**Background**
Clinical and research laboratories carry blood samples and supplies between benches by hand, many times a shift. Our catalogue customers want a robot that does these rounds by itself. It is an indoor vehicle with four open trays and an operator's screen, and it drives to a dock to charge. At some stations a fixed robot arm lifts a rack of tubes off the top tray.

We have machine, sheet-metal, electronics and assembly shops. Regular suppliers cover castings, plastics, rubber, extrusions, forgings, coatings, circuit boards and drives.

**Goals**
- Carry 15 kg on each tray, 60 kg in all.
- Take a 400 × 300 mm box, up to 170 mm high, on each of the three lower trays, loaded from either side.
- Carry at least 25 blood tubes of 13 mm diameter in one rack. The rack stands 800 to 950 mm above the floor and within 1 mm of its place on the tray.
- Drive at 1 m/s, and climb and park on 5 degree ramps fully loaded.
- Stop within 1 m from full speed anywhere on the route, even if power fails.
- Run 15 hours on a charge.
- Let a technician change the battery without disturbing the trays.

**Constraints**
- 800 robots a year.
- Height at most 1,350 mm.
- Turn on the spot in a 900 mm aisle with 100 mm to spare on each side.
- Empty mass at most 50 kg, so that two people can lift it.
- No damage from 150 N pushed on the top of the screen, 150 N struck on the emergency stop, 150 N leant on the top tray's edge, or 200 N on the charging contacts.
- Indoor floors. Surfaces are wiped with disinfectant, and a spilled sample must not run onto the electronics.

---

**What the route asks of the drive**

1. **Load cases.** I budget 40 kg for the robot, so it weighs 100 kg loaded.
   - Climbing 5 degrees with a rolling coefficient of 0.02 takes 981 N × (0.087 + 0.02) = 105 N. On two 150 mm wheels that is 3.9 N m each.
   - Speeding up there at 0.5 m/s² raises it to 5.8 N m.
   - Parking there takes 3.2 N m a wheel.

2. **Driven wheels at mid-length.** The robot steers by the difference between two wheel speeds and turns about their axle. With the axle in the middle, the furthest points are the head's lower corners, about 310 mm out, so it sweeps a 620 mm circle. With the axle in the front caster row, 184 mm further forward, the rear corners would sweep about 930 mm. That is wider than the aisle.

3. **Hub motors.** Only 90 mm lies between each tyre and the battery's hood, and the wheel's carrier takes 26 mm of it. A geared motor of this power, in line with the axle, is longer than the 64 mm left. A bought hub motor gives 5 N m rated and 12 N m peak without gears. Each has a spring-applied 6 N m brake that falls when its supply is lost.

**Grip at 40 kg and at 100 kg**

4. **Rockers instead of springs.** Six wheels on a rigid frame would lift the driven pair at the foot of a ramp. Sprung wheels pressed down with 470 N would lift the empty robot, which weighs only 392 N. Weaker springs give up grip when it is loaded. So on each side a rocker carries the driven wheel and the front caster, and the rear casters are fixed to the floor plate.
   - The pivot lies 70 mm ahead of the axle and 114 mm behind the caster's swivel, so the tyre takes the larger share. I estimate 220 N on the tyres empty and 470 N loaded.
   - The climb then needs a friction of 105 / 470 = 0.22, before the slope shifts any load between the wheels.
   - Rubber buffers end the swing at 4 degrees down and 6 up. A ramp's foot and crest each take about 3.6.

5. **Rocker and pivot.** Both are milled from 6061 aluminium. The rocker turns on two PTFE-lined bushes and a 12 mm hardened shaft in a dowelled fork. Two flats on the motor axle sit in a groove closed by a 6 mm S355 clamp, and they take the motor's torque.

**Trays open on both sides**

6. **Two columns.** Corner posts 30 mm square, inside the trays' corners, would cut the side opening from 390 to 330 mm and leave 15 mm for each hand beside a 300 mm box. A single column would make each tray a cantilever with 147 N × 0.195 m = 29 N m at its root. Held at both ends, a tray sees 147 N × 0.39 m / 8 = 7 N m. The columns therefore stand front and rear, with inner faces 390 mm apart.

7. **Trays.** They are 2.5 mm 5052 aluminium, 465 mm wide. The load bends them to 7,200 N mm / 462 mm³ = 16 MPa. Steel of the same thickness would add nearly 10 kg and use up nearly all the mass limit. The pitch of 195 mm leaves 189 mm under the next tray's brackets.

8. **A place for the arm.** Four corner stops hold the rack with 0.5 mm of play a side. A code plate in front of them is for the arm's camera. The rack's seat is 868.5 mm above the floor.

**Carrying the tower over the electronics**

9. **Floor, posts and deck.** A 4 mm steel floor plate carries everything. A channel under it joins the two pivots and the front posts. Four 20 mm posts, 180 mm long, carry a 6 mm aluminium deck plate, and 8 mm foot plates carry the columns. The laser scanner looks out through the 55 mm gap between base and deck.

10. **Head.** The 10.1 inch touch screen leans back 25 degrees for a standing reader. Its neck is a bent 4 mm S235 bracket, 110 mm wide. A push of 150 N at the top of the screen gives 27 N m at its foot, or 27,000 / 293 mm³ = 92 MPa. The emergency stop is on top of the head, in reach from all sides.

11. **Battery.** The 25.6 V, 25 Ah pack slides in from behind onto a blind-mate socket. Four screws free the rear panel and two the retaining bar. The boards sit on a sheet hood over the pack, under a hatch below the lowest tray. Collars 3 mm high round the hatch and scanner openings are to hold spills back. The rear deck posts' holes in the base top still need them.

12. **Sensors and cables.** A depth camera below the head sees the floor from about 0.63 m ahead. A range sensor and two step sensors cover the ground nearer in. Head and light leads run inside the columns. The motor cables have a loop for the rocker's swing, and the rear panel's leads have one so that the panel can be laid aside.

**Making 800 a year**

- Covers, head, pod, rear panel and rack stops: injection moulded, because ledges, screw wells and collars come out of the tool in one piece. They need draft and even walls.
- Columns: extruded 6063. The light channels and screw ports are part of the section.
- Plates, trays and brackets: laser cut, the trays and brackets then bent, with the threads tapped in jigs.
- Rockers, pivot blocks and tube rack: milled, for bores and grooves that must fit.
- Posts: bright bar, faced and tapped.
- Bought: hub motors, casters, bushes, shafts, battery, motor driver, computers, scanner, camera, display, sensors and switches.

**Putting it together**

1. Weld the rear caster nuts to the floor plate and coat it. Fit channel and deck posts.
2. Build each rocker with its fork and motor, and set it on the plate. Add shell posts and casters.
3. Fit driver, scanner and the hood with its boards on the open plate, and plug in the harness.
4. Lower the shell, then fit base top, deck plate and deck cover.
5. Bolt on the columns and fit the trays from the bottom up.
6. Fit neck, camera, pod and head.
7. Slide in the battery, then fit bar and rear panel. Set the rack in place and test stopping and docking.

**Check against the brief**

- 15 kg a tray: 16 MPa in the tray; the whole load path is to be tested.
- Boxes: met, with 444 × 379 × 189 mm clear.
- Tubes: met, 29. Seat height: met, 868.5 mm. Rack position: to be tested. Play of 0.5 mm each way is 0.71 mm cornerwise, and the stops' screw play can add 0.25 mm, which leaves almost nothing for moulding tolerance. The play must first shrink to 0.3 mm a side.
- Speed: met, 1.02 m/s. Ramp: met on torque, 3.9 of 5 N m climbing and 3.2 of 6 N m parked, or 4.3 and 3.5 N m at 110 kg with ballast. Grip, less what the slope takes off the tyres, is to be worked out and tried on a wiped ramp.
- Stopping: missed as drawn if the motor driver has failed, otherwise to be tested. The brakes give 12 N m / 0.075 m = 160 N. Going down 5 degrees, that plus 20 N of rolling drag, less the slope's 86 N, leaves 94 N to slow 100 kg, which takes 0.55 m plus the brakes' delay. With ballast, 88 N slow 110 kg in 0.65 m plus the delay. That delay may be 0.15 s at most: the robot rolls 0.16 m in it and reaches 1.12 m/s, then brakes in 0.78 m, which makes 0.94 m. The stop button must therefore open the relay at once. As drawn, a capacitor holds it for 0.8 to 1.8 s, so that the motor driver can slow the robot gently, and a failed driver would let it run past 1 m. The delay is to be timed at full speed with a dead driver, because the turning motors may go on feeding the brakes.
- 15 hours: missed. 640 Wh / 43 W = 14.9 hours, with nothing in hand for ageing. 43 W also leaves little for driving: the converters for the electronics alone can draw 46 W, and the two lifted brakes take 18 W more on the move. A larger, heavier pack is needed, sized from measured rounds plus ageing, and the hood and deck posts must make room for it.
- Battery change: met, by six screws from behind; the 150 mm wide pack passes between brackets 154 mm apart.
- Height: met, 1,227 mm over the stop button. Turning: met at 620 mm, to be checked again with the wider stance, which may take up to the full 700 mm.
- Mass: 40 kg budgeted, up to 50 kg with ballast and the larger pack, to be weighed.
- 150 N on the screen: missed when empty. The bracket takes 92 of S235's 235 MPa, with its screws and the head's mouldings still to be tested, but the robot tips back at about 392 N × 0.165 m / 0.93 m = 70 N when the rear casters trail forward, and at about 90 N when they trail back. A narrow, light robot heels over empty at about 60 N sideways on the head. Wheels and casters must stand further out all round, backed by fixed feet just off the floor at the edge of the 700 mm turning circle, with ballast on the floor plate up to the 50 kg limit. Feet 330 mm behind the middle, less 40 mm for the lean, would then hold about 490 N × 0.29 m / 0.85 m = 167 N, to be tested by pushing.
- Struck stop button, tray edge, dock contacts, spills and disinfectant: to be tested. Held on the button, 150 N would tip the empty robot forward (67 N × 1.22 m against 392 N × 0.16 m), so the feet must stand in front too.
- Collision: missed, as there is no bumper strip. The laser scanner must be a safety-rated, dearer one that drops the brakes in time, with a contact strip for backing into the dock. The scanner's room between base and deck, and the distance it must watch, are still to be worked out.

These stay open too:
- When the brakes fall at full speed on the level, as they will at each emergency stop, the body nods onto its buffers. If full trays lose their load in a trial, their front and rear edges must rise.
- A square 7 mm sill may need a friction of 0.5 to 0.6 when loaded, still to be tested. The buyer has yet to name the route's highest sill.
- The robot must be switched on before it can be pushed by hand, so the brakes need a hand release.

The relay without its capacitor, the closer rack stops, the post collars, the brakes' hand release, the larger pack, the wider stance with its feet and ballast, and the safety-rated scanner with its contact strip aren't in the model that follows yet, and all of them hold up its release.

design.py (build123d, millimetres) builds the pieces and their assembly, and ends with product, the parts list, where each made piece names the folder of its shop programs. Its other words: bodies: what moves as one, the first standing still; joins: how the copies of a body hold; joints: a tree, each at 0 in the pose drawn; stops: copies that meet at the end of a range; rolls: how it runs on the floor; cables: drawn only; order: each copy with the way it comes from, and how far; show: about six seconds of the product at work; along: threaded on before the wire is fixed; carries: the load of its use; yearly: how many are made in a year; spec: the ratings, loads, sizes and flows of such a product; drives: what moves each axis; tools: tool points with their payload. Part 1 of 3:

FILE: design.py
"""Four-tray laboratory sample carrier on a differential drive. The screen faces -y; +x is the robot's left."""

import functools
import math

from build123d import *


# ---- Holes for screws. Only screws that clamp metal to metal get thread locker. Those that bear on plastic have a dry nylon patch,
# and are tightened to 15 MPa at most under the head: M4 to 0.3 N m, M3 to 0.12, M2 to 0.04
CLEAR = {2: 2.4, 3: 3.4, 4: 4.5, 5: 5.5, 6: 6.6}
PITCH = {2: 0.4, 3: 0.5, 4: 0.7, 5: 0.8, 6: 1, 10: 1.5}
SINK = 2.24  # ISO 10642 head over thread diameter
PILOT, STANDOFF_D, STANDOFF_H = 2.3, 4.2, 10  # pilot for 2.9 tapping screws; clinch standoff M3
BOARD_T, EDGE_BREAK = 1.6, 0.5

# ---- Mouldings
WALL, DRAFT = 2.5, 1.5
WELL_D = 10  # sunk seat of an M4 head

# ---- Base outline: four flat arcs and four round corners; every tier lies inside it by an inset
BASE_W, BASE_L, BASE_SIDE_R, BASE_CORNER_R = 468, 526, 1500, 80

# ---- Base shell
SHELL_Z, BAND_Z, SHOULDER_Z, RIM_Z = 20, 58, 178, 187
SHELL_WALL, SHELL_DRAFT, BAND_STEP, BAND_RISE = 3, 2, 4, 6
RIM_INSET, SEAM_INSET, LEDGE_INSET = 15, 21, 41
LEDGE_Z = RIM_Z - 2 * WALL  # underside of the ledge that carries the base top
SHELL_WELL = 5.5  # the shell's screws are sunk under the base top
RIM_DIP_W, RIM_DIP = 300, 1  # the rim lies lower in front of the scanner
KEY_PEG_D = 6  # four pegs on the ledge locate the base top
KEY_PEGS = [(way * (BASE_W / 2 - LEDGE_INSET), 0) for way in (-1, 1)] + [(0, way * (BASE_L / 2 - LEDGE_INSET)) for way in (-1, 1)]
GRILLE = [(-20, 136), (20, 136), (0, 118), (-20, 100), (20, 100)]  # x, z
GRILLE_L, GRILLE_H = 26, 6
SCOOP_W, SCOOP_H, SCOOP_Z, SCOOP_DEPTH = 50, 20, 163, 1.2
EYE_X, EYE_Z, EYE_W, EYE_H = 10, 165, 16, 8

# ---- Base top and the housing on it
TOP_Z, SEAM = RIM_Z - WALL, 0.5
POST_TOP_Z = TOP_Z - SHELL_WELL
TOP_WELL, TOP_SCREW = RIM_Z - POST_TOP_Z, (175, 105)
HUMP_W, HUMP_L, HUMP_Y, HUMP_R, HUMP_H, HUMP_EDGE = 214, 298, 60, 19, 63, 4

# ---- Hatch under the lowest tray: boards and fuses are reached through it, and warm air leaves
HATCH_W, HATCH_FRONT, HATCH_REAR, HATCH_R = 197, -80.5, 162, 10.5
HATCH_Y, HATCH_L = (HATCH_FRONT + HATCH_REAR) / 2, HATCH_REAR - HATCH_FRONT
HATCH_NECK_W, HATCH_NECK_L = 152, 28  # the deck plate's opening is narrower between the front posts
COLLAR_T, COLLAR_H = 2, 3  # round each opening in deck cover and base top, against spills
HATCH_DRIP = 4  # the deck plate's opening is wider by so much, so that it drips outside the collar under it

# ---- Deck
DECK_Z, DECK_TOP_Z, DECK_W, DECK_INSET = 242, 276, 420, 19
DECK_T, FOOT_T = 6, 8
FOOT_Z = DECK_TOP_Z - FOOT_T
DECK_PLATE_Z = FOOT_Z - DECK_T
DECK_PLATE_INSET = 24
DECK_SLOT_W, DECK_SLOT_Y = 40, 194
DECK_RIBS_X, DECK_RIB_L, RIB = (-140, -108, 108, 140), 300, 1.5
COVER_SCREW, COVER_HOLE_D = (165, 130), 5  # the holes leave room for the scatter of shrinkage
FOOT_W, FOOT_Y = 250, 168
KEY_HOLE_D = 15  # over the rear deck screws, so that deck, columns and trays lift off as one
FOOT_SCREWS = [(s * x, y) for s in (-1, 1) for x, y in ((112, 227), (108, 195))]
BUSH_D = 35  # hole for the cable bush

# ---- Columns; their own y runs outward from the inner face
COLUMN_Y, COLUMN_W, COLUMN_D, COLUMN_L = 195, 190, 48, 740
COLUMN_TOP_Z = DECK_TOP_Z + COLUMN_L
CROWN_R, COLUMN_IN_R, COLUMN_OUT_R = 640, 8, 10
LIGHT_Y, LIGHT_MOUTH, LIGHT_W, LIGHT_DEPTH = 22, 11, 14, 8
COLUMN_WALL, COLUMN_PAD = 2.5, 5
PORTS = [(x, y) for x in (-72, 72) for y in (10, 33.5)]  # screw ports for M6
PORT_D, PORT_BOSS_D, PORT_SLIT, PORT_THREAD = 5, 10, 2.4, 18
LEAD_HOLE_D, LEAD_HOLE_Z = 5, 20
DIFFUSER_T, DIFFUSER_PLAY = 1.2, 0.2
TAPE_W, TAPE_T, TAPE_Z = 8, 1.8, 8
CAP_LIP, CAP_END_H, CAP_H, CAP_EDGE = 1.5, 12, 23, 3
PEG_D, PEG_L = PORT_D - 0.2, 8
TONGUE_W, TONGUE_T, TONGUE_L, CAP_SCREW_Z = 12, 2, 13, -7  # the cap's screw ends in this tongue
TONGUE_Y = COLUMN_D - COLUMN_PAD - 0.3 - TONGUE_T / 2

TRAY_W, TRAY_FLAT_W, TRAY_R, TRAY_T = 465, 444, 50, 2.5
TRAY_PLAY = 0.4  # a side, for paint and bend tolerance; the screws draw the flanges up to the columns
TRAY_END = COLUMN_Y - TRAY_PLAY
TRAY_Z0, TRAY_PITCH, TRAYS = 281, 195, 4
TRAY_Z = [TRAY_Z0 + k * TRAY_PITCH for k in range(TRAYS)]
LOAD_Z = TRAY_Z[-1] + TRAY_T
LIP_L, LIP_ANGLE, LIP_R = 276, 35, 4
FLANGE_L, FLANGE_H, FLANGE_END_H, FLANGE_FLAT = 312, 20, 12, 176
FLANGE_SCREWS_X, FLANGE_SCREW_Z = (-56, -46, 46, 56), 13
TRAY_SCREW = (28, 174)
SPACER_H, SPACER_STUD, SPACER_THREAD = TRAY_Z0 - DECK_TOP_Z, 6, 4.3  # under the lowest tray
SHEET_T, BRACKET_T = 2, 3  # light sheet, and sheet that is loaded or tapped M3
BRACKET_L, BRACKET_LEG, BRACKET_SCREW_X, BRACKET_SCREW_Z = 140, 32, 51, -20

# ---- Rack, stops and marker on the top tray
RACK_Y, RACK_W, RACK_L, RACK_H, RACK_R, RACK_EDGE = 27, 188, 98, 42, 8, 1
RACK_PITCH, RACK_COLUMNS, RACK_ROWS, RACK_SPLIT = 22, 8, 4, 4
RACK_BLANKS = {(3, 2), (4, 2), (4, 1)}  # column, row: under the handle's foot
TUBE_D, TUBE_DEPTH, GRIP_D, GRIP_H, GRIP_SQUEEZE = 13.5, 34, 16, 5, 0.2  # pressed in, a grip's bore closes to 13.25: it cushions a 13 mm tube and lets it go
HANDLE_D, HANDLE_H, HANDLE_Y = 15, 36, 4
HANDLE_FOOT_L, HANDLE_FOOT_W, HANDLE_FOOT_T, HANDLE_FOOT_ANGLE = 52, 18, 6, -45
HANDLE_THREAD = 16
STOP_L, STOP_W, STOP_H, STOP_WALL, STOP_PLAY = 44, 11, 12, 1.5, 0.5
STOP_SCREW = 30  # from the middle of the other leg
MARKER_Y, MARKER_W, MARKER_L, MARKER_T, MARKER_SCREW_X = -80, 68, 52, 2, 28
CARTONS = {"large": (300, 270, 80, 0, 12), "small": (190, 250, 100, 53, -14)}  # width, length, height, x, y

# ---- Head; its own z points out of the glass, its y up the screen
HEAD_AT, HEAD_LEAN = (0, -247, 1134), 25
HEAD_W, HEAD_H, HEAD_D, HEAD_R, HEAD_EDGE = 263, 181, 48, 18, 7
BEZEL_T, BEZEL_LIP, BEZEL_PLAY = 4, 4, 0.3
GLASS_W, GLASS_H, GLASS_R, GLASS_T = 256, 173, 14, 1.5
PANEL_W, PANEL_H, PANEL_D, PANEL_SCREW = 229, 149, 14, (106, 55)
TOWER_D, TOWER_WALL = 14, 2.2
SIDE_Z, PORT_SLOT_Y, PORT_SLOT_L, PORT_SLOT_W = -18, 45, 14, 4
KEY_DISH_Y, KEY_DISH_L, KEY_DISH_W, KEY_DISH_DEPTH, KEY_Y, KEY_D = -8, 46, 9, 0.7, -25, 5
NECK_SCREWS = [(x, y) for x in (-40, 40) for y in (-64, -26)]
HEAD_CABLE_Y, HEAD_CABLE_D = -45, 22
HEAD_SLEEVE_D = 6  # steel sleeves take the pull of the neck screws off the two plastic walls
HEAD_PLATE_W, HEAD_PLATE_L = 140, 62  # spreads the pull of the neck screws over the head's back
PC_AT, PC_W, PC_L, PC_SCREW, PC_BOSS_H = (-25, 34), 120, 76, (55, 33), 9
PC_SOCKETS = {"service": -68, "button": -52, "display": -34, "network": -14, "power": 6}  # x of each
STOP_BUTTON_X, STOP_BUTTON_Z, PANEL_HOLE_D = 80, -28, 16  # on top of the head
STOP_COLLAR_D, STOP_COLLAR_H, KNOB_D, KNOB_H, KNOB_TRAVEL, KNOB_FLUTES = 26, 7, 29, 14, 2.5, 8
STOP_BODY_L = 26
NECK_H, NECK_T, NECK_W, NECK_BASE_W, NECK_L = 106, 4, 110, 160, 74
NECK_BACK_Y, NECK_FRONT_Y, NECK_BASE_HOLE, NECK_HOLE_Y = 3.5, 41, (40, 18), 17

# ---- Camera pod; its own z points out of the column's crown, its y up
POD_Z, POD_ROOT, POD_FACE, POD_R, POD_EDGE = 995, (146, 76, -1), (112, 64, 3), 10, 5  # width, height, y
POD_DEPTH, POD_VALLEY, POD_VALLEY_R = 38, (-6, 25), 14
POD_TILT, POD_CHIN, POD_RIM_Z = 13, 20, -3.7
POD_SLOT_Y, POD_SLOT_L, POD_SLOT_H = 11, 78, 14
POD_SCREW, POD_PILOT = (46, -16), 3.3  # for 4.2 tapping screws
WINDOW_W, WINDOW_H, WINDOW_T = 88, 20, 1.5
CAMERA_W, CAMERA_H, CAMERA_D, CAMERA_SCREW_X, CAMERA_TILT = 80, 18, 12, 16, 35  # it sees the floor from 630 ahead
CAMERA_LEAD_X, CAMERA_LEAD_Y, CAMERA_HOLE_D = -29, -8, 22  # the hole in the column passes a USB plug
CAMERA_FOOT_W, CAMERA_FOOT_Y, CAMERA_BEND_Y, CAMERA_ARM, CAMERA_FOOT_SCREW = 30, -12, 9, 19, (8, -5)  # it looks through the slot's middle

# ---- Chassis
PLATE_Z, PLATE_T, PLATE_INSET = 78, 4, 14
FLOOR_Z = PLATE_Z + PLATE_T
CASTER_Y, REAR_CASTER_X, CASTER_D, CASTER_TRAIL = 184, 152, 60, 22
WELD_NUT_HOLE, WELD_NUT_COLLAR_H = 12.5, 1.15  # DIN 929 M10
PIVOT_Y = -70  # the rockers' pivots, the cross beam and the front deck posts lie in one plane
DECK_POSTS, DECK_POST_D = [(x, y) for y in (PIVOT_Y, CASTER_Y) for x in (-88, 88)], 20
SHELL_POST_D, TOMMY_D = 10, 4  # a bar through its cross hole holds a post while it is screwed down
BEAM_L, BEAM_W, BEAM_H = 312, 40, 24
PLATE_WINDOW = (90, 80, 12, 0, 115)  # width, length, radius, x, y: under the battery, clear of the waist between the wheels
WHEEL_ARCH, BRAKE_ARCH, LUG_ARCH = (161.5, 170), (147, 104), (95, 60)  # where each begins in x, and its length
CASTER_WINDOW, GUARD_L = (42, 52, 8), 44

# ---- Drive. On each side a rocker carries the drive wheel and the front caster, so the tyres' grip grows with the load:
# they take 220 N of the empty robot and 470 N of the loaded one, and all six wheels stay down
WHEEL_D, WHEEL_W, TRACK = 150, 45, 380
AXLE_Z, AXLE_D, AXLE_FLATS = WHEEL_D / 2, 15, 12
ROCKER_X, PIVOT_Z, PIVOT_D = 137, 115, 12
ROCKER_W, ROCKER_R, ROCKER_IN_R, LUG_L, BOSS_L, LUG_R = 26, 4, 7, 42, 32, 1
ROCKER_LOW, ROCKER_HIGH, ROCKER_NOSE_HIGH, ROCKER_KNEE, ROCKER_TAIL = -15, 13, -3, -20, 122  # from the pivot
ROCKER_RANGE = (-4, 6)  # drive wheel down and up; the foot and the crest of a 5 degree ramp each take 3.6
BUFFERS_Y, BUFFER_D, BUFFER_H, BUFFER_R, BUFFER_STUD = (108, -71), 20, 10, 3, 10  # they meet the bottom plate at the two ends of the range
SLEEVE_D, SLEEVE_L, SLEEVE_FLANGE_D, SLEEVE_FLANGE_T = 14, 12, 20, 1  # flanged bush 12 x 14 x 12
BLOCK_W, BLOCK_L, BLOCK_HIGH, BLOCK_FLOOR, BLOCK_R, SHAFT_L = 48, 32, 14, -18, 2, 50  # heights from the pivot
BLOCK_GAP = ROCKER_W + 2 * SLEEVE_FLANGE_T + 0.2
BLOCK_SCREW_X, BLOCK_DOWEL_Y, SET_SCREW_X, DOWEL_D, DOWEL_L = 10, 11, 19, 4, 10
DOWEL_SLIP_D = 4.1  # the dowels are pressed into the block and slip into the bottom plate
GROOVE_W = AXLE_D + 0.1
CLAMP_GAP, CLAMP_SCREW_Y, CLAMP_T = 0.5, 14, 6
MOTOR_CABLE_D, MOTOR_CABLE_X, MOTOR_CABLE_Z = 6, 104, 148  # its run past the front deck post

# ---- Battery, boards and sensors in the base. The battery slides in from behind, under its hood and onto its socket
BATTERY_W, BATTERY_L, BATTERY_H, BATTERY_Y = 150, 256, 88, 76
PULL_W, PULL_REACH, PULL_BAR, PULL_H, PULL_Z = 110, 28, 8, 12, 6  # the battery's handle
PLUG_Z, PLUG_W, PLUG_H, PLUG_REACH, PLUG_SCREW_X = 145, 34, 14, 16, 25  # the nose of its socket
PLUG_FLANGE, PLUG_BODY = (60, 20, 6), (40, 16, 24)  # width, height, depth
PAD_W, PAD_L, PAD_R, PAD_T, PAD_FITTED, PAD_X = 16, 40, 3, 6, 4.3, 45  # beside the socket; they press the battery against its bar
HOOD_Y, HOOD_L, HOOD_PLAY, HOOD_TAB_W, HOOD_TAB_H = 60, 224, 1, 130, 50
HOOD_FOOT, HOOD_FOOT_Y, HOOD_FOOT_L, HOOD_SCREW = 20, 100, 130, (88, 50)
HOOD_H = BATTERY_H + HOOD_PLAY + SHEET_T
HOOD_FRONT = BATTERY_Y - BATTERY_L / 2 - PAD_FITTED - SHEET_T
BAR_Y, BAR_Z, BAR_H, BAR_W, BAR_L = BATTERY_Y + BATTERY_L / 2, 113, 18, 146, 196
BOARD_Z = FLOOR_Z + HOOD_H - SHEET_T + STANDOFF_H
BOARDS = {"power": (130, 84, -6), "navigation": (110, 70, 77), "control": (100, 48, 140)}  # width, length, y
BOARD_MARGIN, BOARD_R = 6, 3
DRIVER_W, DRIVER_L, DRIVER_H, DRIVER_Y, DRIVER_SCREW = 150, 97, 31, -142, (60, 30)
SCANNER_Y, SCANNER_Z, SCANNER_W, SCANNER_BODY_H, SCANNER_D, SCANNER_H, SCANNER_SCREW = -185, 150, 60, 32, 56, 82, (22, 22)
STAND_W, STAND_WEB_Y, STAND_FOOT, STAND_TOP, STAND_SCREW = 116, -222, 24, 70, (50, -236)
SPEAKER_X, SPEAKER_Z, SPEAKER_D, SPEAKER_H, SPEAKER_EAR = 20, 116, 34, 14, 21
FLOOR_EYE_AT, FLOOR_EYE_W, FLOOR_EYE_L, FLOOR_EYE_H, FLOOR_EYE_EAR = (78, -234), 12, 8, 8, 11  # they look down for a step, ahead of the casters

# ---- Rear panel, which is also the battery's door; its own z points out of the base, its y up
DOCK_Y, DOCK_Z, DOCK_W, DOCK_H, DOCK_R, DOCK_DEPTH, DOCK_SCREW = 256, 127, 206, 94, 8, 12, (91, 32)
CONTACT_Y, CONTACT_L, CONTACT_W, CONTACT_T, CONTACT_STUD_X = (-18, 2), 60, 10, 1.5, 20
NUT_H, TERMINAL_T = 2.4, 0.8  # each lead's ring is clamped between two M3 nuts, not on the plastic
SWITCH_X, SWITCH_CUT, SOCKET_X, BEACON_Y, BEACON_D = -43, (19.2, 12.9), 43, 21, 8
DOCK_FRAME_W, DOCK_FRAME_H, DOCK_FRAME_FOOT, DOCK_FOOT_SCREW = 28, 86, 28, (7, 225)

# ---- Sockets, as x and y on their board or unit
SOCKET_H = 8
SOCKETS = {
    "power": {"battery": (-40, -42), "drive": (42, -42), "charger": (-46, 35), "dock": (-32, 35), "navigation": (-18, 35),
              "head": (-6, 35), "stop": (7, 35), "control": (27, 35), "switch": (46, 35)},
    "navigation": {"power": (-18, -24), "camera": (-25, -10), "head": (-12, -10), "scanner": (16, -10),
                   "right speaker": (-50, -10), "left speaker": (50, -10), "control": (4, 28)},
    "control": {"power": (24, -17), "navigation": (4, -13), "front lights": (-12, -17), "driver": (-29, -17),
                "battery": (-45, -2), "rear lights": (0, 18), "beacon": (13, 18), "floor": (27, 18), "range": (43, 0)},
}
DRIVER_SOCKETS = {"right motor": -50, "control": -20, "power": 20, "left motor": 50}
DRIVER_SOCKET_Y = 36


# ======================================================== shared sketches and features
UP, DOWN = (Align.CENTER, Align.CENTER, Align.MIN), (Align.CENTER, Align.CENTER, Align.MAX)


def tan(degrees):
    return math.tan(math.radians(degrees))


def sin(degrees):
    return math.sin(math.radians(degrees))


def cos(degrees):
    return math.cos(math.radians(degrees))


def four(x, y):
    """Four places, symmetric about both axes."""
    return [(sx * x, sy * y) for sy in (-1, 1) for sx in (-1, 1)]


def moved(places, x=0, y=0):
    return [(u + x, v + y) for u, v in places]


def both_ends(places):
    """The places, and the same turned half round."""
    return [(-x, -y) for x, y in places] + list(places)


def rounded(width, length, radius, x=0, y=0, z=0):
    with BuildSketch(Plane.XY.offset(z)) as sketch:
        with Locations((x, y)):
            RectangleRounded(width, length, radius)
    return sketch.sketch


def slots(places, length, width, plane=Plane.XY, rotation=0):
    with BuildSketch(plane) as sketch:
        with Locations(*places):
            SlotOverall(length, width, rotation=rotation)
    return sketch.sketch


def polygon(points, plane=Plane.XY, radii=None):
    """A closed outline; radii rounds the corners that it names by number."""
    with BuildSketch(plane) as sketch:
        Polygon(*points, align=None)
        for k, radius in (radii or {}).items():
            fillet(sketch.vertices().sort_by_distance((*points[k], 0))[0], radius)
    return sketch.sketch


def bent(points, thickness, plane):
    """Side view of a bent strip: the points run along one face, the metal lies to their left, the inside radius is one thickness."""
    near = [Vector(p) for p in points]
    normals = [(b - a).normalized().rotate(Axis.Z, 90) for a, b in zip(near, near[1:])]
    pairs = list(zip(normals[:1] + normals, normals + normals[-1:]))
    far = [p + (a + b) * (thickness / (1 + a.dot(b))) for p, (a, b) in zip(near, pairs)]
    radii = {}
    for k, (a, b) in list(enumerate(pairs))[1:-1]:
        left = a.cross(b).Z > 0
        radii[k], radii[2 * len(near) - 1 - k] = thickness * (1 + left), thickness * (2 - left)
    return polygon([(p.X, p.Y) for p in near + far[::-1]], plane, radii)


def holes(places, d, depth=None):
    """Holes along -z of each place; through all if no depth is given."""
    with Locations(*places):
        if depth:
            Cylinder(d / 2, depth, align=DOWN, mode=Mode.SUBTRACT)
        else:
            Hole(d / 2)


def sunk_holes(places, thread, depth):
    """Clearance holes with a seat for an ISO 10642 head."""
    with Locations(*places):
        CounterSinkHole(CLEAR[thread] / 2, SINK * thread / 2, depth, counter_sink_angle=90)


def cones(places, d, height, draft=DRAFT, mode=Mode.ADD):
    """Drafted bosses or cores: d across at each place, narrowing over the height, up or down."""
    tip = d / 2 - abs(height) * tan(draft)
    with Locations(*places):
        Cone(*((d / 2, tip) if height > 0 else (tip, d / 2)), abs(height), align=UP if height > 0 else DOWN, mode=mode)


def at_height(places, z):
    return [(x, y, z) for x, y in places]


def wells(places, top, depth, hole=CLEAR[4]):
    """Sunk screw seats that hang from a moulded wall whose outer face is at top."""
    cones(at_height(places, top - WALL / 2), WELL_D + 2 * WALL, WALL / 2 - depth)
    cones(at_height(places, top), WELL_D, WALL - depth, mode=Mode.SUBTRACT)
    holes(at_height(places, top), hole, depth)


def turned(points):
    """Revolves a half section of (radius, z) about z."""
    revolve(polygon(points, Plane.XZ), Axis.Z)


def corner_centre(width=BASE_W):
    """Middle of the base outline's corner arc, which touches both flat arcs."""
    x, y, reach = 0, 0, BASE_SIDE_R - BASE_CORNER_R
    for _ in range(20):
        x = width / 2 - BASE_SIDE_R + math.sqrt(reach**2 - y**2)
        y = BASE_L / 2 - BASE_SIDE_R + math.sqrt(reach**2 - x**2)
    return Vector(x, y)


def base_plan(inset, z=0, width=BASE_W):
    corner, r = corner_centre(width), BASE_CORNER_R - inset
    side = corner + (corner - Vector(width / 2 - BASE_SIDE_R, 0)).normalized() * r
    end = corner + (corner - Vector(0, BASE_L / 2 - BASE_SIDE_R)).normalized() * r
    with BuildSketch(Plane.XY.offset(z)) as sketch:
        with BuildLine():
            ThreePointArc((side.X, -side.Y), (width / 2 - inset, 0), side)
            RadiusArc(side, end, -r)
            ThreePointArc(end, (0, BASE_L / 2 - inset), (-end.X, end.Y))
            RadiusArc((-end.X, end.Y), (-side.X, side.Y), -r)
            ThreePointArc((-side.X, side.Y), (inset - width / 2, 0), -side)
            RadiusArc(-side, -end, -r)
            ThreePointArc(-end, (0, inset - BASE_L / 2), (end.X, -end.Y))
            RadiusArc((end.X, -end.Y), (side.X, -side.Y), -r)
        make_face()
    return sketch.sketch


def deck_plan(inset):
    return base_plan(inset, width=DECK_W + 2 * DECK_INSET)


def hatch_plan(inset=0, z=0):
    return rounded(HATCH_W - 2 * inset, HATCH_L - 2 * inset, HATCH_R - inset, y=HATCH_Y, z=z)


def round_the_base(points, radii=None):
    """Carries a section of (inset, z) once round the base outline, arc by arc."""
    for arc in base_plan(0).edges():
        start, centre = arc @ 0, arc.arc_center
        inward = (centre - start).normalized()
        plane = Plane(start, x_dir=inward, z_dir=inward.cross(Vector(0, 0, 1)))
        way = (start - centre).cross(arc % 0).normalized()
        revolve(polygon(points, plane, radii), Axis(centre, way), math.degrees(arc.length / arc.radius))


def column_plan(inset=0, z=0):
    """The column's outline: flat toward the trays, crowned outside."""
    with BuildSketch(Plane.XY.offset(z)) as sketch:
        with Locations((0, inset)):
            Rectangle(COLUMN_W - 2 * inset, 2 * COLUMN_D, align=(Align.CENTER, Align.MIN))
        with Locations((0, COLUMN_D - CROWN_R)):
            Circle(CROWN_R - inset, mode=Mode.INTERSECT)
        fillet(sketch.vertices().filter_by(lambda v: v.Y > LIGHT_Y and abs(v.X) > 1), COLUMN_OUT_R - inset)
        fillet(sketch.vertices().group_by(Axis.Y)[0], COLUMN_IN_R - inset)
    return sketch.sketch


# ---- Where the main groups stand
HEAD = Location(HEAD_AT, (90 - HEAD_LEAN, 0, 0))
POD = Location((0, -COLUMN_Y - COLUMN_D, POD_Z), (90, 0, 0))
ENDS = [Rot(0, 0, 180), Rot(0, 0, 0)]  # front, rear
COLUMNS = [end * Pos(0, COLUMN_Y, DECK_TOP_Z) for end in ENDS]
NECK = COLUMNS[0] * Pos(0, 0, COLUMN_L)
HEAD_BACK = NECK.inverse() * HEAD * Pos(0, 0, -HEAD_D)  # the back of the head, seen from the column's top
POD_ROOT_PLACE = COLUMNS[0].inverse() * POD  # the pod, seen from the column's foot
CAMERA_HOLE = Pos(0, CAMERA_LEAD_Y, -CROWN_R) * Rot(0, math.degrees(math.asin(CAMERA_LEAD_X / CROWN_R)), 0) * Pos(0, 0, CROWN_R)  # square to the crown, seen from the pod
SHELL_POSTS = four(*(round(v + (BASE_CORNER_R - LEDGE_INSET + 10) * cos(45)) for v in tuple(corner_centre())[:2]))
TOP_SCREWS = four(*TOP_SCREW)


# ======================================================== base covers
def shell_face(z):
    """Inset of the shell's outer face at a height above the rim band."""
    return (z - SHELL_Z) * tan(SHELL_DRAFT) + BAND_STEP


def shell_openings():
    """What the front and the rear slide form in the base shell, as (front, rear)."""
    front_plane, rear_plane = Plane.XZ.offset(BASE_L / 2 - SEAM_INSET), Plane.XZ.offset(SEAM_INSET - BASE_L / 2)
    with BuildPart() as front:
        extrude(slots(GRILLE, GRILLE_L, GRILLE_H, front_plane), SEAM_INSET, taper=-1)
        extrude(slots([(EYE_X, EYE_Z)], EYE_W, EYE_H, front_plane), SEAM_INSET)
        floor = Plane.XZ.offset(BASE_L / 2 - shell_face(SCOOP_Z) - SCOOP_DEPTH) * Pos(0, SCOOP_Z)
        loft([floor * rounded(SCOOP_W - 8, SCOOP_H - 6, 4), floor * rounded(SCOOP_W + 4, SCOOP_H + 4, 8, z=2 * SCOOP_DEPTH)])
    with BuildPart() as rear:
        extrude(rear_plane * rounded(DOCK_W + 2 * SEAM, DOCK_H + 2 * SEAM, DOCK_R + SEAM, y=DOCK_Z), -SEAM_INSET)
    return front.part, rear.part


def make_base_shell():
    band, wall = (BAND_Z - SHELL_Z) * tan(DRAFT), SHELL_WALL
    step_z = BAND_Z + BAND_RISE
    outside = [(0, SHELL_Z), (band, BAND_Z), (shell_face(step_z), step_z), (shell_face(SHOULDER_Z), SHOULDER_Z), (RIM_INSET, RIM_Z)]
    ledge = [(SEAM_INSET, RIM_Z), (SEAM_INSET, TOP_Z), (LEDGE_INSET, TOP_Z), (LEDGE_INSET, LEDGE_Z), (SEAM_INSET - 1, LEDGE_Z)]
    inside = [(SEAM_INSET - 3, RIM_Z - 3.5), (RIM_INSET + 1.5, RIM_Z - 3.5), (shell_face(SHOULDER_Z - 1) + wall, SHOULDER_Z - 1),
              (shell_face(step_z - 1) + wall, step_z - 1), (band + wall, BAND_Z - 1), (wall, SHELL_Z)]
    with BuildPart() as part:
        round_the_base(outside + ledge + inside, {1: 6, 2: 4, 3: 8, 4: 4})
        with Locations((0, -BASE_L / 2, RIM_Z - RIM_DIP)):
            Box(RIM_DIP_W, 2 * LEDGE_INSET, RIM_DIP, align=UP, mode=Mode.SUBTRACT)
        with Locations(*at_height(KEY_PEGS, LEDGE_Z)):
            Cylinder(KEY_PEG_D / 2, RIM_Z - LEDGE_Z, align=UP)
        wells(SHELL_POSTS, TOP_Z, SHELL_WELL)
        add(shell_openings(), mode=Mode.SUBTRACT)
    return part.part


def hump(inset):
    with BuildPart() as part:
        extrude(rounded(HUMP_W - 2 * inset, HUMP_L - 2 * inset, HUMP_R - inset, y=HUMP_Y), HUMP_H - inset, taper=DRAFT)
        fillet(part.edges().group_by(Axis.Z)[-1], HUMP_EDGE - inset)
    return part.part


def top_hatch():
    with BuildPart() as part:
        extrude(hatch_plan(z=HUMP_H - WALL), WALL + COLLAR_H, taper=1)
    return part.part


def make_base_top():
    scanner_hole = SCANNER_D + 3
    with BuildPart() as part:
        extrude(base_plan(SEAM_INSET + SEAM), WALL)
        add(hump(0))
        add(hump(WALL), mode=Mode.SUBTRACT)
        wells(TOP_SCREWS, WALL, TOP_WELL)
        holes(at_height(DECK_POSTS[2:], HUMP_H), DECK_POST_D + 1, WALL)
        holes(KEY_PEGS, KEY_PEG_D + 2 * SEAM)
        cones([(0, SCANNER_Y, WALL)], scanner_hole + 2 * COLLAR_T, COLLAR_H)
        cones([(0, SCANNER_Y, WALL + COLLAR_H)], scanner_hole, -WALL - COLLAR_H, mode=Mode.SUBTRACT)
        extrude(hatch_plan(-COLLAR_T, HUMP_H), COLLAR_H, taper=1)
        add(top_hatch(), mode=Mode.SUBTRACT)
    return part.part


def deck_body(inset):
    with BuildPart() as part:
        extrude(deck_plan(DECK_INSET + inset), DECK_TOP_Z - DECK_Z - inset, taper=DRAFT)
        fillet(part.edges().group_by(Axis.Z)[-1], WALL + 0.5 - inset)
    return part.part


def deck_notches():
    """Room for the two foot plates."""
    with BuildPart() as part:
        for way in (-1, 1):
            length = BASE_L / 2 - FOOT_Y
            extrude(rounded(FOOT_W + SEAM, length + SEAM, 3, y=way * (FOOT_Y + length / 2), z=FOOT_Z - DECK_Z - SEAM / 2), 2 * FOOT_T, taper=-1)
    return part.part


def deck_hatch():
    with BuildPart() as part:
        extrude(hatch_plan(z=DECK_TOP_Z - DECK_Z - WALL), WALL + COLLAR_H, taper=1)
    return part.part


def make_deck_cover():
    height = DECK_TOP_Z - DECK_Z
    with BuildPart() as part:
        add(deck_body(0))
        add(deck_body(WALL), mode=Mode.SUBTRACT)
        with BuildSketch(Plane.XY.offset(height - WALL)):
            with Locations(*[(x, 0) for x in DECK_RIBS_X]):
                Rectangle(RIB, DECK_RIB_L)
        extrude(amount=WALL - FOOT_T, taper=1)
        wells(four(*COVER_SCREW), height, FOOT_T, COVER_HOLE_D)
        extrude(hatch_plan(-COLLAR_T, height), COLLAR_H, taper=1)
        add([deck_hatch(), deck_notches()], mode=Mode.SUBTRACT)
    return part.part


def make_foot_plate():
    with BuildPart() as part:
        with BuildSketch():
            add(deck_plan(DECK_INSET + 1))
            add(rounded(FOOT_W, BASE_L / 2, 3, y=FOOT_Y + BASE_L / 4), mode=Mode.INTERSECT)
        extrude(amount=FOOT_T)
        holes(FOOT_SCREWS, CLEAR[5])
        holes([(0, COLUMN_Y + LIGHT_Y)], BUSH_D)
        holes(DECK_POSTS[2:], KEY_HOLE_D)
        holes(four(*TRAY_SCREW)[2:], 3)
        sunk_holes([Location((x, COLUMN_Y + y), (180, 0, 0)) for x, y in PORTS], 6, FOOT_T)
    return part.part


# ======================================================== columns
@functools.cache
def column_section():
    """The extruded profile, with a light channel in each edge, four screw ports and pads for the tapped holes."""
    edge = COLUMN_W / 2
    with BuildSketch() as void:
        add(column_plan(COLUMN_WALL))
        with Locations((-edge, LIGHT_Y), (edge, LIGHT_Y)):
            RectangleRounded(2 * (LIGHT_DEPTH + COLUMN_WALL), LIGHT_W + 2 * COLUMN_WALL, 2, mode=Mode.SUBTRACT)
        with Locations((-BRACKET_SCREW_X, 0), (BRACKET_SCREW_X, 0)):
            RectangleRounded(22, 2 * COLUMN_PAD, 2, mode=Mode.SUBTRACT)
        with Locations((0, COLUMN_D)):
            RectangleRounded(28, 2 * COLUMN_PAD, 2, mode=Mode.SUBTRACT)
        for x, y in PORTS:
            way = 1 if y < LIGHT_Y else -1  # each port opens toward the middle
            with Locations((x, y)):
                Circle(PORT_BOSS_D / 2, mode=Mode.SUBTRACT)
            with Locations((x, y - way * 6)):
                Rectangle(4, 8, mode=Mode.SUBTRACT)
            with Locations((x, y)):
                Circle(PORT_D / 2)
            with Locations((x, y + way * PORT_D / 2)):
                Rectangle(PORT_SLIT, PORT_D + 1)
    with BuildSketch() as sketch:
        add(column_plan())
        add(void.sketch, mode=Mode.SUBTRACT)
        with Locations((-edge, LIGHT_Y), (edge, LIGHT_Y)):
            Rectangle(2 * LIGHT_DEPTH, LIGHT_MOUTH, mode=Mode.SUBTRACT)
        with Locations(*[(way * (edge - (LIGHT_DEPTH + COLUMN_WALL) / 2), LIGHT_Y) for way in (-1, 1)]):
            Rectangle(LIGHT_DEPTH - COLUMN_WALL, LIGHT_W, mode=Mode.SUBTRACT)
    return sketch.sketch


def facing(at, way):
    """A place whose z points that way."""
    return Plane(at, z_dir=way).location


def column_holes(front):
    """Holes drilled in a column, as (place, diameter, depth, tapped)."""
    inner = [(x, z + FLANGE_SCREW_Z) for z in TRAY_Z for x in FLANGE_SCREWS_X]
    inner += [(way * BRACKET_SCREW_X, z + BRACKET_SCREW_Z) for z in TRAY_Z[1:] for way in (-1, 1)]
    found = [(facing((x, 0, z - DECK_TOP_Z), (0, -1, 0)), 4, COLUMN_PAD + 1, True) for x, z in inner]
    found += [(facing((x, y, 0), (0, 0, -1)), 6, PORT_THREAD, True) for x, y in PORTS]
    found += [(facing((way * (COLUMN_W / 2 - LIGHT_DEPTH), LIGHT_Y, LEAD_HOLE_Z), (way, 0, 0)), LEAD_HOLE_D, COLUMN_WALL + 1, False) for way in (-1, 1)]
    if front:
        found += [(Pos(x, y, COLUMN_L), 6, PORT_THREAD, True) for x, y in PORTS]
        for way in (-1, 1):
            found.append((POD_ROOT_PLACE * Pos(way * POD_SCREW[0], POD_SCREW[1]), CLEAR[4], COLUMN_D + 1, False))
            found.append((POD_ROOT_PLACE * Pos(way * CAMERA_FOOT_SCREW[0], CAMERA_FOOT_SCREW[1]), 3, COLUMN_PAD + 1, True))
        found.append((POD_ROOT_PLACE * CAMERA_HOLE, CAMERA_HOLE_D, COLUMN_PAD, False))
    else:
        found.append((CAP_SCREW, 3, COLUMN_PAD + 1, True))
    return found


def column(front):
    with BuildPart() as part:
        extrude(column_section(), COLUMN_L)
        drilled = column_holes(front)
        for size in sorted({hole[1:3] for hole in drilled}):
            holes([hole[0] for hole in drilled if hole[1:3] == size], *size)
    return part.part


def make_front_column():
    return column(front=True)


def make_rear_column():
    return column(front=False)


def diffuser_section():
    """x runs out of the channel from its floor; the two feet lie behind the channel's lips."""
    t, play = DIFFUSER_T, DIFFUSER_PLAY
    mouth, foot, lip = LIGHT_MOUTH / 2 - play, LIGHT_W / 2 - play, LIGHT_DEPTH - COLUMN_WALL - play
    half = [(LIGHT_DEPTH, mouth), (lip, mouth), (lip, foot), (0, foot), (0, foot - t), (lip - t, foot - t), (lip - t, mouth - t), (LIGHT_DEPTH - t, mouth - t)]
    return half + [(x, -y) for x, y in half[::-1]]


def make_light_diffuser():
    with BuildPart() as part:
        extrude(polygon(diffuser_section()), COLUMN_L - SEAM, dir=(0, 0, 1))
    return part.part


def cap_body(inset):
    radius = (COLUMN_W / 2) ** 2 / (2 * (CAP_H - CAP_END_H))
    with BuildPart() as part:
        extrude(column_plan(inset - CAP_LIP), CAP_H + 1, taper=DRAFT)
        with Locations(Location((0, LIGHT_Y, CAP_H - radius), (90, 0, 0))):
            Cylinder(radius - inset, 2 * COLUMN_D, mode=Mode.INTERSECT)
        fillet(part.faces().sort_by(Axis.Z)[-1].edges(), CAP_EDGE + 0.5 - inset)
    return part.part


def cap_moulding():
    with BuildPart() as pegs:  # they locate the cap in the column's screw ports
        cones(at_height(PORTS, CAP_H), PORT_D + 1, -CAP_H, draft=0.5)
        cones(PORTS, PEG_D, -PEG_L, draft=0.5)
        chamfer(pegs.edges().group_by(Axis.Z)[0], 0.4)
        cones(at_height(PORTS, -PEG_L), 2.5, PEG_L + CAP_END_H + 1.5, draft=0.5, mode=Mode.SUBTRACT)
        extrude(rounded(TONGUE_W, TONGUE_T, 0.6, y=TONGUE_Y, z=CAP_H), -CAP_H - TONGUE_L, taper=0.5)
    with BuildPart() as part:
        add(pegs.part)
        with BuildPart(mode=Mode.INTERSECT):
            add(cap_body(WALL / 2))
            Box(COLUMN_W, 2 * COLUMN_D, TONGUE_L, align=DOWN)
        with BuildPart():
            add(cap_body(0))
            add(cap_body(WALL), mode=Mode.SUBTRACT)
    return part.part


TONGUE_HOLE = facing((0, TONGUE_Y + TONGUE_T / 2, CAP_SCREW_Z), (0, 1, 0))
CAP_SCREW = facing((0, COLUMN_D, COLUMN_L + CAP_SCREW_Z), (0, 1, 0))


def make_column_cap():
    with BuildPart() as part:
        add(cap_moulding())
        holes([TONGUE_HOLE], CLEAR[3], TONGUE_T)
    return part.part


# ======================================================== trays and what stands on them
def flange_screws(z):
    return [facing((x, way * (TRAY_END - TRAY_T), z + FLANGE_SCREW_Z), (0, -way, 0)) for way in (-1, 1) for x in FLANGE_SCREWS_X]


STOP_CORNERS = [Location((x, RACK_Y + y), (0, 0, turn)) for (x, y), turn in zip(four(RACK_W / 2 + STOP_PLAY, RACK_L / 2 + STOP_PLAY), (0, 90, 270, 180))]
STOP_BOSSES = [(STOP_SCREW - STOP_W / 2, -STOP_W / 2), (-STOP_W / 2, STOP_SCREW - STOP_W / 2)]
STOP_SCREWS = [tuple((corner * Pos(boss)).position)[:2] for corner in STOP_CORNERS for boss in STOP_BOSSES]
MARKER_SCREWS = [(way * MARKER_SCREW_X, MARKER_Y) for way in (-1, 1)]


@functools.cache
def make_tray():
    knee = TRAY_FLAT_W / 2 + 2 * TRAY_T * tan(LIP_ANGLE / 2)
    rise = (TRAY_W / 2 - knee) * tan(LIP_ANGLE)
    with BuildPart() as part:
        extrude(bent([(-TRAY_END, FLANGE_H), (-TRAY_END, 0), (TRAY_END, 0), (TRAY_END, FLANGE_H)], TRAY_T, Plane.YZ), FLANGE_L / 2, both=True)
        for way in (-1, 1):  # the flanges fall toward their ends
            slope = [(way * FLANGE_FLAT / 2, FLANGE_H), (way * FLANGE_L / 2, FLANGE_H), (way * FLANGE_L / 2, FLANGE_END_H)]
            extrude(polygon(slope, Plane.XZ), COLUMN_Y, both=True, mode=Mode.SUBTRACT)
        extrude(bent([(-TRAY_W / 2, rise), (-knee, 0), (knee, 0), (TRAY_W / 2, rise)], TRAY_T, Plane.XZ), LIP_L / 2, both=True)
        extrude(rounded(TRAY_FLAT_W, 2 * (TRAY_END - 2 * TRAY_T), TRAY_R), TRAY_T)
        corners = part.edges().filter_by(GeomType.LINE).filter_by(lambda e: abs(e.length - TRAY_T) < 0.01)
        fillet(corners.filter_by(lambda e: abs(e.center().X) > TRAY_W / 2 - TRAY_T or abs(e.center().Z - FLANGE_END_H) < 0.01), LIP_R)  # no sharp corner meets a leg
        holes(flange_screws(0), CLEAR[4], TRAY_T)
        sunk_holes(at_height(four(*TRAY_SCREW), TRAY_T), 3, TRAY_T)
    return part.part


def make_top_tray():
    with BuildPart() as part:
        add(make_tray())
        holes(STOP_SCREWS, CLEAR[3])
        holes(MARKER_SCREWS, 2)
    return part.part


def make_tray_spacer():
    with BuildPart() as part:
        with BuildSketch():
            RegularPolygon(7 / 2, 6, major_radius=False)
        extrude(amount=SPACER_H)
        Cylinder(3 / 2, SPACER_STUD, align=DOWN)
        holes([(0, 0, SPACER_H)], 3, SPACER_THREAD)
    return part.part


def stop_plan(inset):
    """An angle round the rack's corner, which lies at the origin."""
    out, inner, end = inset - STOP_W, -inset, STOP_L - STOP_W - inset
    with BuildSketch() as sketch:
        Polygon((out, out), (end, out), (end, inner), (inner, inner), (inner, end), (out, end), align=None)
        fillet(sketch.vertices(), 2.5 - inset)
    return sketch.sketch


def stop_body(inset):
    with BuildPart() as part:
        extrude(stop_plan(inset), STOP_H - inset, taper=DRAFT)
    return part.part


def make_rack_stop():
    with BuildPart() as part:
        add(stop_body(0))
        fillet(part.edges().group_by(Axis.Z)[-1], 1)
        add(stop_body(STOP_WALL), mode=Mode.SUBTRACT)
        cones(at_height(STOP_BOSSES, STOP_H - STOP_WALL), 5.5, STOP_WALL - STOP_H, draft=0.5)
        cones(STOP_BOSSES, PILOT + 0.1, STOP_H - STOP_WALL, draft=0.5, mode=Mode.SUBTRACT)
    return part.part


TUBES = [((c - (RACK_COLUMNS - 1) / 2) * RACK_PITCH + math.copysign(RACK_SPLIT / 2, 2 * c + 1 - RACK_COLUMNS), (r - (RACK_ROWS - 1) / 2) * RACK_PITCH)
         for r in range(RACK_ROWS) for c in range(RACK_COLUMNS) if (c, r) not in RACK_BLANKS]


def make_tube_rack():
    with BuildPart() as part:
        extrude(rounded(RACK_W, RACK_L, RACK_R), RACK_H)
        chamfer(part.edges().filter_by(Plane.XY), RACK_EDGE)
        holes(at_height(TUBES, RACK_H), TUBE_D, TUBE_DEPTH)  # for 13 mm blood tubes
        holes(at_height(TUBES, RACK_H), GRIP_D, GRIP_H + 1)
        holes([(0, HANDLE_Y, RACK_H)], 6, HANDLE_THREAD)
        holes([(0, HANDLE_Y, RACK_H)], 6 - PITCH[6], HANDLE_THREAD + 3)
    return part.part


def make_tube_grip():
    with BuildPart() as part:
        Cylinder((GRIP_D + GRIP_SQUEEZE) / 2, GRIP_H, align=UP)
        Hole(TUBE_D / 2)
        chamfer(part.edges().filter_by(GeomType.CIRCLE).group_by(SortBy.RADIUS)[0], EDGE_BREAK)
    return part.part


def make_handle_foot():
    with BuildPart() as part:
        extrude(slots([(0, 0)], HANDLE_FOOT_L, HANDLE_FOOT_W), HANDLE_FOOT_T)
        Hole(CLEAR[6] / 2)
    return part.part


def make_rack_handle():
    with BuildPart() as part:
        Cylinder(HANDLE_D / 2, HANDLE_H, align=UP)
        chamfer(part.edges().filter_by(GeomType.CIRCLE), RACK_EDGE)
        holes([Rot(180, 0, 0)], 6, HANDLE_THREAD)
        holes([Rot(180, 0, 0)], 6 - PITCH[6], HANDLE_THREAD + 3)
    return part.part


def make_marker_plate():
    with BuildPart() as part:
        extrude(rounded(MARKER_W, MARKER_L, 1), MARKER_T)
        holes(moved(MARKER_SCREWS, y=-MARKER_Y), CLEAR[2])
    return part.part


def make_carton(size):
    width, length, height = CARTONS[size][:3]
    with BuildPart() as part:
        Box(width, length, height, align=UP)
        with Locations((0, 0, 3)):
            Box(width - 6, length - 6, height - 6, align=UP, mode=Mode.SUBTRACT)
        with Locations((0, 0, height)):  # the gap between the flaps
            Box(width - 6, 1, 3, align=DOWN, mode=Mode.SUBTRACT)
    return part.part


# ======================================================== neck, head and camera pod
def neck_body(inset):
    with BuildPart() as part:
        extrude(column_plan(inset), NECK_H - inset, taper=1)
        split(bisect_by=Plane(HEAD_BACK).offset(-inset), keep=Keep.BOTTOM)
    return part.part


def make_neck_cover():
    with BuildPart() as part:
        add(neck_body(0))
        add(neck_body(WALL), mode=Mode.SUBTRACT)
        holes([HEAD_BACK * Pos(place) for place in NECK_SCREWS], HEAD_SLEEVE_D + 0.3, WALL + 0.5)
        holes([HEAD_BACK * Pos(0, HEAD_CABLE_Y)], HEAD_CABLE_D + 1, WALL + 0.5)
    return part.part


def head_body(inset):
    with BuildPart() as part:
        extrude(rounded(HEAD_W - 2 * inset, HEAD_H - 2 * inset, HEAD_R - inset, z=-BEZEL_T), BEZEL_T + inset - HEAD_D, taper=DRAFT)
        fillet(part.edges().group_by(Axis.Z)[0], HEAD_EDGE - inset)
    return part.part


SIDE = Plane((-HEAD_W / 2 - (SIDE_Z + BEZEL_T) * tan(DRAFT), 0, SIDE_Z), x_dir=(0, 1, 0), z_dir=(-cos(DRAFT), 0, -sin(DRAFT)))  # the head's right side
HEAD_TOP = facing((STOP_BUTTON_X, HEAD_H / 2 + (STOP_BUTTON_Z + BEZEL_T) * tan(DRAFT), STOP_BUTTON_Z), (0, cos(DRAFT), -sin(DRAFT)))  # under the stop button


def head_side_openings():
    with BuildPart() as part:
        extrude(SIDE * rounded(PORT_SLOT_L, PORT_SLOT_W, 1, x=PORT_SLOT_Y), WALL + 1, both=True)
        extrude(slots([(KEY_DISH_Y, 0)], KEY_DISH_L, KEY_DISH_W, SIDE.offset(-KEY_DISH_DEPTH)), WALL + 1, taper=-20)
        with Locations(SIDE * Pos(KEY_Y, 0)):
            Cylinder(KEY_D / 2 + 0.2, 2 * (WALL + 1))
    return part.part


def head_towers(inset):
    """Hollow towers from the back of the head to the display."""
    with BuildPart() as part:
        cones(at_height(four(*PANEL_SCREW), -HEAD_D), TOWER_D - 2 * inset, HEAD_D - PANEL_D - inset, draft=1)
    return part.part


def head_moulding():
    floor, bosses = WALL - HEAD_D, moved(four(*PC_SCREW), *PC_AT)
    with BuildPart() as part:
        add(head_body(0))
        add(head_body(WALL), mode=Mode.SUBTRACT)
        add(head_towers(0))
        add(head_towers(TOWER_WALL), mode=Mode.SUBTRACT)
        holes(at_height(four(*PANEL_SCREW), -PANEL_D), CLEAR[3], WALL)
        cones(at_height(bosses, floor), 6, PC_BOSS_H, draft=0.5)
        holes(at_height(bosses, floor + PC_BOSS_H), PILOT, PC_BOSS_H)
        holes(NECK_SCREWS, HEAD_SLEEVE_D + 0.3)
        holes([(0, HEAD_CABLE_Y)], HEAD_CABLE_D + 1)
        add(head_side_openings(), mode=Mode.SUBTRACT)
    return part.part


def make_head_shell():
    with BuildPart() as part:
        add(head_moulding())
        holes([HEAD_TOP], PANEL_HOLE_D + 0.2, WALL + 0.5)
    return part.part


def make_head_bezel():
    lip = WALL + BEZEL_PLAY
    with BuildPart() as part:
        extrude(rounded(HEAD_W, HEAD_H, HEAD_R, z=-BEZEL_T), BEZEL_T, taper=DRAFT)
        fillet(part.edges().group_by(Axis.Z)[-1], 1.5)
        extrude(rounded(HEAD_W - 2 * lip, HEAD_H - 2 * lip, HEAD_R - lip, z=-BEZEL_T), -BEZEL_LIP, taper=DRAFT)
        lip += RIB
        extrude(rounded(HEAD_W - 2 * lip, HEAD_H - 2 * lip, HEAD_R - lip, z=-BEZEL_T), -BEZEL_LIP, taper=-DRAFT, mode=Mode.SUBTRACT)
        extrude(rounded(GLASS_W + 2 * BEZEL_PLAY, GLASS_H + 2 * BEZEL_PLAY, GLASS_R + BEZEL_PLAY), -GLASS_T, mode=Mode.SUBTRACT)
        extrude(rounded(PANEL_W + 2, PANEL_H + 2, 2), -BEZEL_T, mode=Mode.SUBTRACT)
    return part.part


def make_display():
    with BuildPart() as part:
        extrude(rounded(GLASS_W, GLASS_H, GLASS_R), -GLASS_T)
        Box(PANEL_W, PANEL_H, PANEL_D, align=DOWN)
        holes([Location((x, y, -PANEL_D), (180, 0, 0)) for x, y in four(*PANEL_SCREW)], 3, 6)
    return part.part


POD_BROW = Location((0, POD_SLOT_Y, POD_VALLEY[1] + (POD_SLOT_Y - POD_VALLEY[0]) * tan(POD_TILT)), (POD_TILT, 0, 0))  # the face with the slot


def pod_body(inset):
    """A tapered block, whose face leans down over the camera and comes forward again in a chin."""
    y, z, reach = POD_VALLEY[0], POD_VALLEY[1] - inset / cos(POD_TILT), POD_ROOT[1] / 2 + 10
    face = [(y - reach, z + reach * tan(POD_CHIN)), (y, z), (y + reach, z + reach * tan(POD_TILT)), (y + reach, 2 * POD_DEPTH), (y - reach, 2 * POD_DEPTH)]
    with BuildPart() as part:
        loft([rounded(w - 2.2 * inset, h - 2 * inset, POD_R - inset, y=middle, z=height) for (w, h, middle), height in ((POD_ROOT, -COLUMN_PAD), (POD_FACE, POD_DEPTH))], ruled=True)
        extrude(polygon(face, Plane.YZ, {1: POD_VALLEY_R + inset}), POD_ROOT[0], both=True, mode=Mode.SUBTRACT)
        front = part.faces().filter_by(lambda f: f.normal_at().Z > cos(POD_CHIN + 1))
        fillet([e for e in front.edges() if sum(e in f.edges() for f in front) == 1], POD_EDGE - inset)
    return part.part

def crown():
    """The column's outer face, as the pod meets it."""
    with BuildPart() as part:
        with Locations(Location((0, 0, -CROWN_R), (90, 0, 0))):
            Cylinder(CROWN_R, 4 * POD_ROOT[1])
    return part.part


def make_camera_pod():
    places = [(way * POD_SCREW[0], POD_SCREW[1], POD_RIM_Z) for way in (-1, 1)]
    with BuildPart() as bosses:
        with Locations(*places):
            Cone(4.2, 4.6, POD_DEPTH, align=UP)
        cones(places, POD_PILOT, POD_VALLEY[1] - POD_RIM_Z, draft=0.5, mode=Mode.SUBTRACT)
        add(pod_body(WALL / 2), mode=Mode.INTERSECT)
    with BuildPart() as part:
        add(pod_body(0))
        add(pod_body(WALL), mode=Mode.SUBTRACT)
        add(bosses.part)
        add(crown(), mode=Mode.SUBTRACT)
        split(bisect_by=Plane.XY.offset(POD_RIM_Z))
        extrude(slots([(0, POD_SLOT_Y)], POD_SLOT_L, POD_SLOT_H), POD_DEPTH, mode=Mode.SUBTRACT)
    return part.part


def make_camera_window():
    with BuildPart() as part:
        extrude(rounded(WINDOW_W, WINDOW_H, 3), WINDOW_T)
    return part.part


CAMERA_ARM_PLANE = Location((0, CAMERA_BEND_Y, 0), (CAMERA_TILT, 0, 0))  # the back of the bracket's leaning arm
CAMERA_SEAT = CAMERA_ARM_PLANE * Pos(0, CAMERA_ARM, SHEET_T)


def make_camera_bracket():
    top = CAMERA_ARM + CAMERA_H / 2
    with BuildPart() as part:
        side = [(CAMERA_FOOT_Y, 0), (CAMERA_BEND_Y, 0), (CAMERA_BEND_Y + top * cos(CAMERA_TILT), top * sin(CAMERA_TILT))]
        extrude(bent(side, SHEET_T, Plane.YZ), CAMERA_FOOT_W / 2, both=True)
        extrude(CAMERA_ARM_PLANE * rounded(2 * CAMERA_SCREW_X + 12, CAMERA_H, 3, y=CAMERA_ARM), SHEET_T)
        holes([(way * CAMERA_FOOT_SCREW[0], CAMERA_FOOT_SCREW[1], SHEET_T) for way in (-1, 1)], CLEAR[3], SHEET_T)
        holes([CAMERA_SEAT * Pos(way * CAMERA_SCREW_X, 0) for way in (-1, 1)], CLEAR[3], SHEET_T)
    return part.part


NECK_FACE = HEAD_BACK * Pos(0, 0, -WALL)  # the bracket's face against the neck cover


def make_neck_bracket():
    knee = (NECK_FRONT_Y, NECK_FACE.position.Z - (NECK_FRONT_Y - NECK_FACE.position.Y) / tan(HEAD_LEAN))
    tip = (knee[0] - NECK_L * sin(HEAD_LEAN), knee[1] + NECK_L * cos(HEAD_LEAN))
    depth = NECK_FRONT_Y - 2 * NECK_T - NECK_BACK_Y
    with BuildPart() as part:
        extrude(bent([(NECK_BACK_Y, 0), (NECK_FRONT_Y, 0), knee, tip], NECK_T, Plane.YZ), NECK_W / 2, both=True)
        extrude(rounded(NECK_BASE_W, depth, 3, y=NECK_BACK_Y + depth / 2), NECK_T)
        for x, y in PORTS[1::2]:  # ears for the outer screws, clear of the bend
            with Locations((x, y)):
                Cylinder(CLEAR[6], NECK_T, align=UP)
        holes(at_height(PORTS, NECK_T), CLEAR[6], NECK_T)
        extrude(rounded(*NECK_BASE_HOLE, 6, y=NECK_HOLE_Y), NECK_T, mode=Mode.SUBTRACT)
        holes([NECK_FACE * Pos(place) for place in NECK_SCREWS], 4, NECK_T)
        holes([NECK_FACE * Pos(0, HEAD_CABLE_Y)], HEAD_CABLE_D, NECK_T)
    return part.part


def make_head_plate():
    with BuildPart() as part:
        extrude(rounded(HEAD_PLATE_W, HEAD_PLATE_L, 10, y=HEAD_CABLE_Y), BRACKET_T)
        holes(NECK_SCREWS, CLEAR[4])
        holes([(0, HEAD_CABLE_Y)], HEAD_CABLE_D + 1)
    return part.part


def make_tray_bracket():
    """Its origin lies on the column's face at the tray's underside; y points into the column."""
    with BuildPart() as part:
        extrude(bent([(0, -BRACKET_LEG), (0, 0), (-BRACKET_LEG, 0)], BRACKET_T, Plane.YZ), BRACKET_L / 2, both=True)
        fillet(part.edges().filter_by(Axis.Z).group_by(Axis.Y)[0], 5)
        fillet(part.edges().filter_by(Axis.Y).group_by(Axis.Z)[0], 5)
        holes([facing((way * BRACKET_SCREW_X, -BRACKET_T, BRACKET_SCREW_Z), (0, -1, 0)) for way in (-1, 1)], CLEAR[4], BRACKET_T)
        holes(moved(four(*TRAY_SCREW)[2:], y=-COLUMN_Y), 3, BRACKET_T)
    return part.part


# ======================================================== chassis
REAR_CASTERS = [(way * REAR_CASTER_X, CASTER_Y) for way in (-1, 1)]
FRONT_CASTERS = [(way * ROCKER_X, -CASTER_Y) for way in (-1, 1)]
BLOCK_SCREWS, BLOCK_DOWELS = [(-BLOCK_SCREW_X, 0), (BLOCK_SCREW_X, 0)], both_ends([(BLOCK_SCREW_X, BLOCK_DOWEL_Y)])  # from the pivot's middle
PIVOT_SCREWS, PIVOT_DOWELS = ([place for way in (1, -1) for place in moved(places, way * ROCKER_X, PIVOT_Y)] for places in (BLOCK_SCREWS, BLOCK_DOWELS))
HOOD_SCREWS = moved(four(*HOOD_SCREW), y=HOOD_FOOT_Y)
DRIVER_SCREWS = moved(four(*DRIVER_SCREW), y=DRIVER_Y)
STAND_SCREWS = [(way * STAND_SCREW[0], STAND_SCREW[1]) for way in (-1, 1)]
DOCK_FRAMES = [(way * DOCK_SCREW[0], 0) for way in (-1, 1)]
DOCK_FRAME_SCREWS = [(way * DOCK_FOOT_SCREW[0], DOCK_FOOT_SCREW[1]) for way in (-1, 1)]
DOCK_FOOT_SCREWS = [place for frame in DOCK_FRAMES for place in moved(DOCK_FRAME_SCREWS, *frame)]
FLOOR_THREADS = HOOD_SCREWS + STAND_SCREWS + DOCK_FOOT_SCREWS
FLOOR_EYES = [(way * FLOOR_EYE_AT[0], FLOOR_EYE_AT[1]) for way in (1, -1)]
FLOOR_EYE_SCREWS = [(x + way * FLOOR_EYE_EAR, y) for x, y in FLOOR_EYES for way in (-1, 1)]


def make_bottom_plate():
    with BuildPart() as part:
        with BuildSketch():
            add(base_plan(PLATE_INSET))
            for x, length in (WHEEL_ARCH, BRAKE_ARCH, LUG_ARCH):
                for way in (-1, 1):
                    add(rounded(BASE_W / 2, length, 6, x=way * (x + BASE_W / 4)), mode=Mode.SUBTRACT)
            add(rounded(DOCK_W + 4, 2 * DOCK_DEPTH, 2, y=DOCK_Y - 1), mode=Mode.SUBTRACT)  # for the rear panel's rim
            add(rounded(*PLATE_WINDOW), mode=Mode.SUBTRACT)
            for place in FRONT_CASTERS:
                add(rounded(*CASTER_WINDOW, *place), mode=Mode.SUBTRACT)
            for place in FLOOR_EYES:
                add(rounded(FLOOR_EYE_W + 1, FLOOR_EYE_L + 1, 1, *place), mode=Mode.SUBTRACT)
        extrude(amount=PLATE_T)
        holes(REAR_CASTERS, WELD_NUT_HOLE)
        holes(DECK_POSTS + PIVOT_SCREWS, CLEAR[6])
        holes(PIVOT_DOWELS, DOWEL_SLIP_D)  # H7
        holes(SHELL_POSTS + TOP_SCREWS + DRIVER_SCREWS, CLEAR[4])
        holes(FLOOR_THREADS, 4)
        holes(FLOOR_EYE_SCREWS, 3)
    return part.part
